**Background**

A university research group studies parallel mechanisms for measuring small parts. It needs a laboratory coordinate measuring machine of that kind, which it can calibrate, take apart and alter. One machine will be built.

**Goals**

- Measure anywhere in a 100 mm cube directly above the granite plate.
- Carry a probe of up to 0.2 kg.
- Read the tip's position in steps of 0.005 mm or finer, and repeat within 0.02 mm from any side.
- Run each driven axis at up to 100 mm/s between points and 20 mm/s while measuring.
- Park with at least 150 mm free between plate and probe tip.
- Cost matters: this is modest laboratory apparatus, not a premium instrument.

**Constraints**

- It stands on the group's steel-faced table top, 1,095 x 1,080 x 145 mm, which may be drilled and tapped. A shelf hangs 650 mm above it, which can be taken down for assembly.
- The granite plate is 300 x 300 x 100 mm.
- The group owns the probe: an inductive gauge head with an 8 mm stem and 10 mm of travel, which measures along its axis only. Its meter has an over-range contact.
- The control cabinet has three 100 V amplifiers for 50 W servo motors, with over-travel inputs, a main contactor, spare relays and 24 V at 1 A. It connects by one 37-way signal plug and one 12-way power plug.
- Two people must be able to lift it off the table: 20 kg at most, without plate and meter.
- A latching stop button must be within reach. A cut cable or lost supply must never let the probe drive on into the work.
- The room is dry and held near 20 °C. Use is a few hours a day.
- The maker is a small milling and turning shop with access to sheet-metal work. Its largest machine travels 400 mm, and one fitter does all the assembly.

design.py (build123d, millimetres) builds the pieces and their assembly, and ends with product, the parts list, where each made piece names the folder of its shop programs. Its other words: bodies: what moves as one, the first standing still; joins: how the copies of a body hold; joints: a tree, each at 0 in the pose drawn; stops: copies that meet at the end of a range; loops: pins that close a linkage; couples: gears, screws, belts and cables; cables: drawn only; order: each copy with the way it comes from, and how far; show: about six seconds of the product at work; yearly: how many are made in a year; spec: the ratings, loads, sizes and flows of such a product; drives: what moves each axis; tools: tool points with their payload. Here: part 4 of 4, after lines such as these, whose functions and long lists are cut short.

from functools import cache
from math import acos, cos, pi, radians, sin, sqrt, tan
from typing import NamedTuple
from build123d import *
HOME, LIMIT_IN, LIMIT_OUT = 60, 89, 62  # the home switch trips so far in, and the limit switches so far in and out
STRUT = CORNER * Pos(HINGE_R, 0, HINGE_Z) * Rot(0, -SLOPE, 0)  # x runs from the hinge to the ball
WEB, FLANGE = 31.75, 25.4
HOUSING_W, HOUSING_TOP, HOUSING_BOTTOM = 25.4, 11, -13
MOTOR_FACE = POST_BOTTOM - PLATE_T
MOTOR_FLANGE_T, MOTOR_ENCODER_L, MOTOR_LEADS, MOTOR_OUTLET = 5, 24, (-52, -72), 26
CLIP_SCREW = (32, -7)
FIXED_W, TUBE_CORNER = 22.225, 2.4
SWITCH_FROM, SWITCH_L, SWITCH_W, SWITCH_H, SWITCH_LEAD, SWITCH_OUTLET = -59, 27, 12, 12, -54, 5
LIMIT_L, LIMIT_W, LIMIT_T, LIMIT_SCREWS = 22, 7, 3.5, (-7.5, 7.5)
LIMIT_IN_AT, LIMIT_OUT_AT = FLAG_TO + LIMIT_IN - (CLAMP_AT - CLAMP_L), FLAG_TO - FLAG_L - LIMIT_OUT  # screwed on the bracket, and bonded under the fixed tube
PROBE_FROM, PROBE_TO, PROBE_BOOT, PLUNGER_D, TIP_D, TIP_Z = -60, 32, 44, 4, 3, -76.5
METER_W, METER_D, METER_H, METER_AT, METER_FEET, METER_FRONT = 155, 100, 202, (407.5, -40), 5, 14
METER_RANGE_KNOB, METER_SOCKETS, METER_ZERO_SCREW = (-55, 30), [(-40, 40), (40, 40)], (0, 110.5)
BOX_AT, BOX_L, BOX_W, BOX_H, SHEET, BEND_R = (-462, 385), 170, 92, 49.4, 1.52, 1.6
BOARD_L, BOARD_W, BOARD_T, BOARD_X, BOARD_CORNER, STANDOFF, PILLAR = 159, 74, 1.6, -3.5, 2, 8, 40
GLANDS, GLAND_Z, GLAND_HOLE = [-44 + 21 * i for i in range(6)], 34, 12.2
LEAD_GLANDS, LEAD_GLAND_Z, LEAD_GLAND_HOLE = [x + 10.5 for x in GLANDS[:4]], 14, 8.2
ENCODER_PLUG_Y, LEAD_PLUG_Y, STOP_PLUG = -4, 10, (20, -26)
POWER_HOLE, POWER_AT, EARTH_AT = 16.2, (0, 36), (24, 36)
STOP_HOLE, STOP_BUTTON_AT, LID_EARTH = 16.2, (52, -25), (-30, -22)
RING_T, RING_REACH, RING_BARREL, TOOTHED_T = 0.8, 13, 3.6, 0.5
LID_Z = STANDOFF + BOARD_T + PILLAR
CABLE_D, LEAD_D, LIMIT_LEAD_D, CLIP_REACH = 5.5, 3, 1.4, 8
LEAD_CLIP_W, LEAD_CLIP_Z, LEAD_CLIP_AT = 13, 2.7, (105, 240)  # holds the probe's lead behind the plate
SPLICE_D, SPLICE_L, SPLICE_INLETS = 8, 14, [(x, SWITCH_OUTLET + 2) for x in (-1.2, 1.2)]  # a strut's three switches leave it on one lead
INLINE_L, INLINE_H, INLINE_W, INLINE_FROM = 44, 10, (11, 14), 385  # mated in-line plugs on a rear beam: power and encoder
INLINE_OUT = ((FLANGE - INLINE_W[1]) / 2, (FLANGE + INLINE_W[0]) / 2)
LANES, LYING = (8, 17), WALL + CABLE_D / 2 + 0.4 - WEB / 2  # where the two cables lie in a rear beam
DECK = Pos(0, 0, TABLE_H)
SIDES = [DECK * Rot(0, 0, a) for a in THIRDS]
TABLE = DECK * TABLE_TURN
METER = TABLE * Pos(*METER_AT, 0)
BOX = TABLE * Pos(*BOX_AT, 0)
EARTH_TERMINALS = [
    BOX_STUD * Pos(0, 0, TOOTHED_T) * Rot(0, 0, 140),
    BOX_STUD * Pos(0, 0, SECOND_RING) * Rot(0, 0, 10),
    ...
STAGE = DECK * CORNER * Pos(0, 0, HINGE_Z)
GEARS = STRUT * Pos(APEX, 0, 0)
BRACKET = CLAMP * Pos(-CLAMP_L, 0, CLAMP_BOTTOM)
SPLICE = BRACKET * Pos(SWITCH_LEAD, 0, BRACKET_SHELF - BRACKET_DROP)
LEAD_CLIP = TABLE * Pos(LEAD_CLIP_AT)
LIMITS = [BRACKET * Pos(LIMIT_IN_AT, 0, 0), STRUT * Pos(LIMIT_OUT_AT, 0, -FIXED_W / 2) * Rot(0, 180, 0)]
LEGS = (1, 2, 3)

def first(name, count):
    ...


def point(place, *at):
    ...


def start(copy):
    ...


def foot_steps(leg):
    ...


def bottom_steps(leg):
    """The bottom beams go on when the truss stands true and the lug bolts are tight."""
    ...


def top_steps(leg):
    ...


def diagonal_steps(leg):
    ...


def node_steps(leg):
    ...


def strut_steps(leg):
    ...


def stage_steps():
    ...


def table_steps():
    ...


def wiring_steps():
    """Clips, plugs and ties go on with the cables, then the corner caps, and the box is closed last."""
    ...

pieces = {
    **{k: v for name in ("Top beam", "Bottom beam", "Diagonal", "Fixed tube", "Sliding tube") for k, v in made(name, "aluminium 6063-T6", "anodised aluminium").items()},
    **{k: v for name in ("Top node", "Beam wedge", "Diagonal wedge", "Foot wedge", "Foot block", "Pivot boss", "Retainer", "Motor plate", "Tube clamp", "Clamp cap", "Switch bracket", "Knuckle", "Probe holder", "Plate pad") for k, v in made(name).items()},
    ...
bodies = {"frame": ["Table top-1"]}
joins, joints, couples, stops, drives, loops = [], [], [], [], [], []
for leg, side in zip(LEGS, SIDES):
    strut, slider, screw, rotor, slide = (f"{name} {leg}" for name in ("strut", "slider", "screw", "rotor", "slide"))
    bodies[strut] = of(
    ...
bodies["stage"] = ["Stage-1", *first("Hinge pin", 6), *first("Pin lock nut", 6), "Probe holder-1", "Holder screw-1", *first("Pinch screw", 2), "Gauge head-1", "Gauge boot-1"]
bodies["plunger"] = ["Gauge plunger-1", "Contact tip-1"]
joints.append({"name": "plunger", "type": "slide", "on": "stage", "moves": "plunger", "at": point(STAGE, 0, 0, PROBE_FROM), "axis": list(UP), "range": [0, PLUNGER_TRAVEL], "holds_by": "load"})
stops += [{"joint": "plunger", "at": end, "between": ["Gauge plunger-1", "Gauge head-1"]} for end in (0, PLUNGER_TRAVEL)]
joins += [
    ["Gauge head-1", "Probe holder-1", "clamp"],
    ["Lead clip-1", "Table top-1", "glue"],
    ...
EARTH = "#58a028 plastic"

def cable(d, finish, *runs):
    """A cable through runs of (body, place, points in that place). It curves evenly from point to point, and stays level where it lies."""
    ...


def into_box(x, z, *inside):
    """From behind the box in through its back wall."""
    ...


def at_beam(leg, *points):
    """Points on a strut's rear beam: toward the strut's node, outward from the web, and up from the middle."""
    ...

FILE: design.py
def to_box(leg, lane, *inside):
    """From a node: along the channel to the rear corner, down behind it, and through a gland. Lane 0 is power, lane 1 the encoder."""
    x, out, step = GLANDS[3 * lane + 3 - leg], LANES[lane], 7 * lane
    leaving = [(-424, out, LYING), (-444, out + 8, LYING), (-462, 36 + step, LYING - 2), (-482, 60 + step, -58)]
    channel = at_beam(leg, *[(along, out, LYING) for along in (*[(420, 390), (240, 215)][lane], -370)], *[(along + step, y, z) for along, y, z in leaving])
    if leg == 3:
        drop, behind = [[(-122, 640, 360), (-140, 660, 230)], [(-116, 632, 330), (-88, 660, 200)]][lane], [(x, BOX_W / 2 + 95 - step, 85), (x, BOX_W / 2 + 62, GLAND_Z + 8)]
    else:
        bundle = [(-3 - 7 * leg, 640 - step, z) for z in (320, 250, 70)]
        top = [[(16, 632, 415), (16, 625, 415)], [(-38, 645, 440), (14, 660, 385)]][leg - 1][lane]
        drop, behind = [top, *bundle], [(118 - 7 * leg, 150 - step, 14 + 8 * leg), (x + 30, 128 - 2 * step - 7 * leg, 8 + 8 * leg)]
    return [*[channel] * (leg != 2), ("frame", DECK, drop), ("frame", BOX, behind), into_box(x, GLAND_Z, *inside)]


def motor_loop(leg, lane, *points):
    """Out of the motor, and in a free loop past the strut."""
    outlet = MOTOR_FACE + MOTOR_LEADS[lane]
    points = [(-MOTOR_OUTLET, 0, outlet), (-MOTOR_OUTLET - 8, 0, outlet), *[(x, -y if leg == 2 else y, z) for x, y, z in points]]
    return f"strut {leg}", SIDES[leg - 1] * GEARS, points


INLINE_TO, INLINE_UP = INLINE_FROM + INLINE_L, (WEB + INLINE_H) / 2
SOCKET_BACK = SHEET + 12 - BOX_L / 2


def power_cables(leg):
    """The motor's lead to its plug, the cable from there to the power socket, and the earth core that both carry."""
    out, up = INLINE_OUT[0], INLINE_UP
    loop = {1: [(-66, 10, -74), (-84, 28, -42), (-84, 40, 0)], 2: [(-60, 18, -76), (-72, 50, -48), (-66, 72, 0)], 3: [(-54, 12, -74), (-60, 30, -42), (-56, 36, -2), (-44, 28, 36), (-34, 4, 64)]}[leg]
    rising = {1: [(318, -62, -40), (328, -24, 10)], 2: [(340, -34, -25), (343, -16, 10)], 3: [(350, -54, 6), (347, -26, 19)]}[leg]
    lead = [motor_loop(leg, 0, *loop), at_beam(leg, *rising, (INLINE_FROM - 26, out - 7, up + 1), (INLINE_FROM - 6, out, up), (INLINE_FROM, out, up))]
    turn = [(522, 34, 15), (536, 56, -25)] if leg == 2 else [(518, 9, 23), (532, 12.5, 18.5), (538, 21.5, 7.5), (532, 30, -3.5), (518, 34, -8), (490, 28, -9.5), (455, 13, -10)]
    x, pin = GLANDS[3 - leg], 3 * (2 - leg)
    along = [
        at_beam(leg, (INLINE_TO, out, up), (INLINE_TO + 8, out, up), (490, out + 3, up), *turn),
        *to_box(leg, 0, (x - 9, 15 - pin, GLAND_Z + 2 * pin), (SOCKET_BACK, -pin, POWER_AT[1] + pin)),
    ]
    return [cable(CABLE_D, "black rubber", *lead), cable(CABLE_D, "grey rubber" if leg == 3 else "black rubber", *along), cable(1.5, EARTH, *lead), cable(1.5, EARTH, *along)]


def encoder_cables(leg):
    """The encoder's lead through the clip on the gear housing and in an arch over the node to its plug, and the cable from there to the board."""
    out, up, finish = INLINE_OUT[1], INLINE_UP, "grey rubber" if leg == 3 else "black rubber"
    x, clip = GLANDS[6 - leg], (CLIP_SCREW[1] + CLIP_REACH, HOUSING_TOP + CABLE_D / 2 + 1.2)
    loop = motor_loop(leg, 1, (-72, -5, -98), (-102, -18, -62), (-92, -30, -26), (-60, -32, 2), (-20, -22, 20))
    held = (*loop[:2], [(CLIP_SCREW[0] + dx, *clip) for dx in (-12, -4, 4, 8)])
    arch = at_beam(leg, (446, -66, -20), (453, -54, 12), (466, -30, 32), (476, -4, 36), (464, 15, 28), (INLINE_TO + 10, out, up), (INLINE_TO, out, up))
    down = [(356, 32, 18), (352, 58, -14), (392, 92, -58), (470, 104, -96)] if leg == 2 else [(345, 26, up - 1), (312, 36, 6), (280, 29, -8)]
    plug = [(x, 16, GLAND_Z - 1), (x, ENCODER_PLUG_Y + 3, 23), (x, ENCODER_PLUG_Y, STANDOFF + BOARD_T)]
    return [cable(CABLE_D, finish, loop, held, arch), cable(CABLE_D, finish, at_beam(leg, (INLINE_FROM, out, up), (INLINE_FROM - 8, out, up), *down), *to_box(leg, 1, *plug))]


def from_terminal(n):
    return "frame", EARTH_TERMINALS[n - 1], [(RING_REACH, 0, RING_BARREL / 2), (RING_REACH + 2, 0, RING_BARREL / 2 + 0.2)]


def to_terminal(n):
    body, place, points = from_terminal(n)
    return body, place, points[::-1]


def lead_in(i):
    x = LEAD_GLANDS[i]
    return into_box(x, LEAD_GLAND_Z, (x, LEAD_PLUG_Y, LEAD_GLAND_Z))


def switch_leads(leg):
    """The limit switches' leads end in the splice under the home switch. One five-core lead hangs from there with slack, and runs over the table to its gland."""
    hanging = [
        [(385, 5, 300), (430, 50, 240), (470, 130, 110), (505, 215, 22), (500, 300, 2), (415, 480, 2), (200, 540, 2), (-150, 530, 2), (-380, 520, 2)],
        [(-176, 322, 268), (-196, 362, 246), (-226, 398, 252), (-256, 445, 282), (-284, 496, 322), (-306, 530, 334), (-316, 543, 300), (-316, 543, 240), (-315, 545, 90), (-338, 562, 14), (-385, 558, 2), (-425, 542, 2), (-455, 515, 6)],
        [(-190, -318, 280), (-260, -250, 170), (-420, -110, 135), (-530, -30, 80), (-556, 50, 12), (-562, 110, 2), (-568, 330, 2), (-562, 480, 2), (-525, 512, 6)],
    ][leg - 1]
    strut, side = f"strut {leg}", SIDES[leg - 1]
    lead = [(strut, side * SPLICE, [(0, 0, -z) for z in (SWITCH_OUTLET, SPLICE_L, SPLICE_L + 6)]), ("frame", TABLE, hanging), lead_in(3 - leg)]
    outlet = [(0, LIMIT_W / 2, LIMIT_T / 2), (0, LIMIT_W / 2 + 1, LIMIT_T / 2)]
    inlets = [(strut, side * SPLICE, [(6 * x, 11, 2 - down), (x, SPLICE_D / 2 + 2, -down), (x, SPLICE_D / 4, -down)]) for x, down in SPLICE_INLETS]
    inner = [(strut, side * LIMITS[0], outlet), (strut, side * BRACKET, [(LIMIT_IN_AT - 5, 10, 0), (SWITCH_LEAD + 18, 11, -8)]), inlets[1]]
    outer = [(strut, side * LIMITS[1], outlet), (strut, side * STRUT, [(LIMIT_OUT_AT + dx, 9, -FIXED_W / 2 - 1) for dx in (7, 14, 30, 60, 100, 108)]), (strut, side * SPLICE, [(-29, 9.5, 9.5), (-15, 10, 2)]), inlets[0]]
    return [cable(LEAD_D, "black rubber", *lead), *[cable(LIMIT_LEAD_D, "grey rubber", *runs) for runs in (inner, outer)]]


_probe_in, _signal_out = ([(x, METER_D + 50, z), (x, METER_D + 14, z)] for x, z in METER_SOCKETS)
# The probe's lead lies in an open loop behind the plate, ahead of its clip, and the stage draws on that slack as it rises
_probe_slack = [(47, 192, 72), (30, 194, 22), (-10, 188, LEAD_CLIP_Z), (-52, 184, LEAD_CLIP_Z), (-82, 214, LEAD_CLIP_Z), (-52, 244, LEAD_CLIP_Z), (-10, 246, LEAD_CLIP_Z), (50, 241, LEAD_CLIP_Z)]
_stop_foot = LID_Z - 26
# Supplies, all from the control cabinet, which holds the mains switch, fuses and contactor, and is left out:
#   100 V three-phase from each of three 50 W servo amplifiers, 0.9 A rated and 2.9 A peak: four pins of the power socket for each motor (U, V, W, earth),
#     and one sheathed cable through the motor plug. The cabinet's earth lead is bolted to the table, and stays when the plugs are drawn. From the table
#     one lead goes to the rear node, and so through toothed washers to the channels, and one to the box's stud, its lid and the socket's earth pins.
#   5 V, 0.15 A from each amplifier: D-sub J1, board plugs J2-J4, one cable to each encoder, which answers A, B and Z to the amplifier and the counter card
#   24 V, 0.45 A in all, fused at 0.75 A on the board: each strut's home switch and two limit switches on J5-J7 (20 mA a strut), the meter on J8 (3 W, its output
#     to the trigger input), and the stop loop of 0.2 A through J9, the stop switch, a second one on the cabinet and the coil of the contactor. The screws hold without brakes.
#   The switches open when they see the magnet. They work the amplifiers' over-travel inputs without the computer, and every line must carry current to allow a move,
#     so that a broken core, a drawn plug or a lost supply bars it. Each inner limit and home switch holds in a relay in the cabinet (8 mA): an inner limit bars its
#     own strut from retracting; so does its home switch while another one is open too, which keeps the balls within 19 degrees and the struts from lying flat.
#     The three outer limits and the meter's over-range contact hold in K1-K4 on the board (8 mA each). Their 3 A contacts lie in series, and feed 24 V through
#     J1.22 straight to the three inputs that allow extension (7 mA each).
#   To home, all three retract together until each is barred, which lifts the probe out of the work. Each then creeps out to the magnet's edge and the next Z pulse,
#     with the tip 166 above the plate. An open home switch thus tells on which side a strut stands.
#   The gauge head's coils are fed and read by the meter through the probe lead.
# Sheaths are drawn right up to their terminals; of the cores only the earth is drawn
cables = [
    *[run for leg in LEGS for run in (*power_cables(leg), *encoder_cables(leg))],
    *[lead for leg in LEGS for lead in switch_leads(leg)],
    cable(
        LEAD_D, "grey rubber", ("stage", STAGE, [(0, 0, PROBE_TO), (0, 0, PROBE_BOOT - 2), (0, 0, PROBE_BOOT), (4, 7, 57), (12, 24, 61)]),
        ("frame", TABLE, [(23, 56, 242), (34, 92, 209), (45, 170, 140), *_probe_slack]), ("frame", LEAD_CLIP, [(x, 0, LEAD_CLIP_Z) for x in (-13, -7, 7, 13)]),
        ("frame", TABLE, [(170, 225, LEAD_CLIP_Z), (235, 205, 28), (285, 190, 38), (340, 170, 38)]), ("frame", METER, _probe_in),
    ),
    cable(
        LEAD_D, "grey rubber", ("frame", METER, _signal_out[::-1]),
        ("frame", TABLE, [(485, 170, 14), (500, 230, 2), (470, 310, 2), (385, 460, 2), (200, 520, 2), (-150, 512, 2), (-360, 500, 2), (-410, 490, 6)]), lead_in(3),
    ),
    *[
        cable(1.5, "red plastic", ("frame", BOX, [(STOP_BUTTON_AT[0], y, _stop_foot), (48, y, 15), (38, y, 18), (32, y, 40), (22, y, 38), (STOP_PLUG[0], y, STANDOFF + BOARD_T)]))
        for y in (STOP_PLUG[1] - 1.25, STOP_PLUG[1] + 1.25)
    ],
    cable(2, EARTH, from_terminal(1), ("frame", BOX, [(-76, -8, 25.5), (-66, -3, 25.5), (-64, 0, 31), (SOCKET_BACK, 0, POWER_AT[1] - 4)])),
    cable(2, EARTH, from_terminal(2), ("frame", BOX, [(-70, -42, 31), (-52, -39, 22), (-44, -28, 19), (-54, -21, 34)]), to_terminal(3)),
    cable(2, EARTH, from_terminal(4), ("frame", TABLE, [(-553, 328, 26), (-558, 324, 10)]), to_terminal(5)),
    cable(2.5, EARTH, from_terminal(8), ("frame", DECK, [(0, 632, 450), (-2, 645, 400), (-4, 644, 320), (-4, 644, 250), (-4, 640, 70)]), ("frame", TABLE, [(-321, 520, 16), (-320, 495, 3.5)]), to_terminal(6)),
]


def slides(a, b, c, seconds, **more):
    return {"move": {"slide 1": a, "slide 2": b, "slide 3": c, **more}, "seconds": seconds}


product = {
    "name": "Parallel-mechanism coordinate measuring machine",
    "yearly": 1,
    "pieces": pieces,
    "bodies": bodies,
    "joins": joins,
    "joints": joints,
    "loops": loops,
    "couples": couples,
    "stops": stops,
    "drives": drives,
    "tools": [{"on": "Gauge head-1", "at": point(STAGE, 0, 0, TIP_Z), "payload_kg": 0.2}],
    "cables": cables,
    "order": [
        start(["Table top-1", *first("Table plug", 4)]),
        *[step for steps in (foot_steps, diagonal_steps, node_steps, top_steps, bottom_steps) for leg in LEGS for step in steps(leg)],
        *table_steps(),
        *[step for leg in LEGS for step in strut_steps(leg)],
        *stage_steps(),
        *wiring_steps(),
    ],
    "show": [
        slides(-36.1, 48, -8, 0.75), slides(-27.7, 56.1, 0.3, 0.25), slides(-27.2, 56.6, 0.8, 0.2, plunger=1), slides(-36.1, 48, -8, 0.25, plunger=0),
        slides(34.5, 14.2, -45.9, 1.15), slides(42.7, 22.4, -37.3, 0.25), slides(43.2, 22.9, -36.8, 0.2, plunger=1), slides(34.5, 14.2, -45.9, 0.25, plunger=0),
        slides(-HOME, -HOME, -HOME, 1.2), slides(-3.5, 11.3, -11.9, 0.9),
        slides(0.75, 15.55, -7.6, 0.2), slides(1.25, 16.05, -7.1, 0.2, plunger=1), slides(-3.5, 11.3, -11.9, 0.2, plunger=0), slides(0, 0, 0, 0.25),
    ],
    "spec": {"grams": 183200},
}
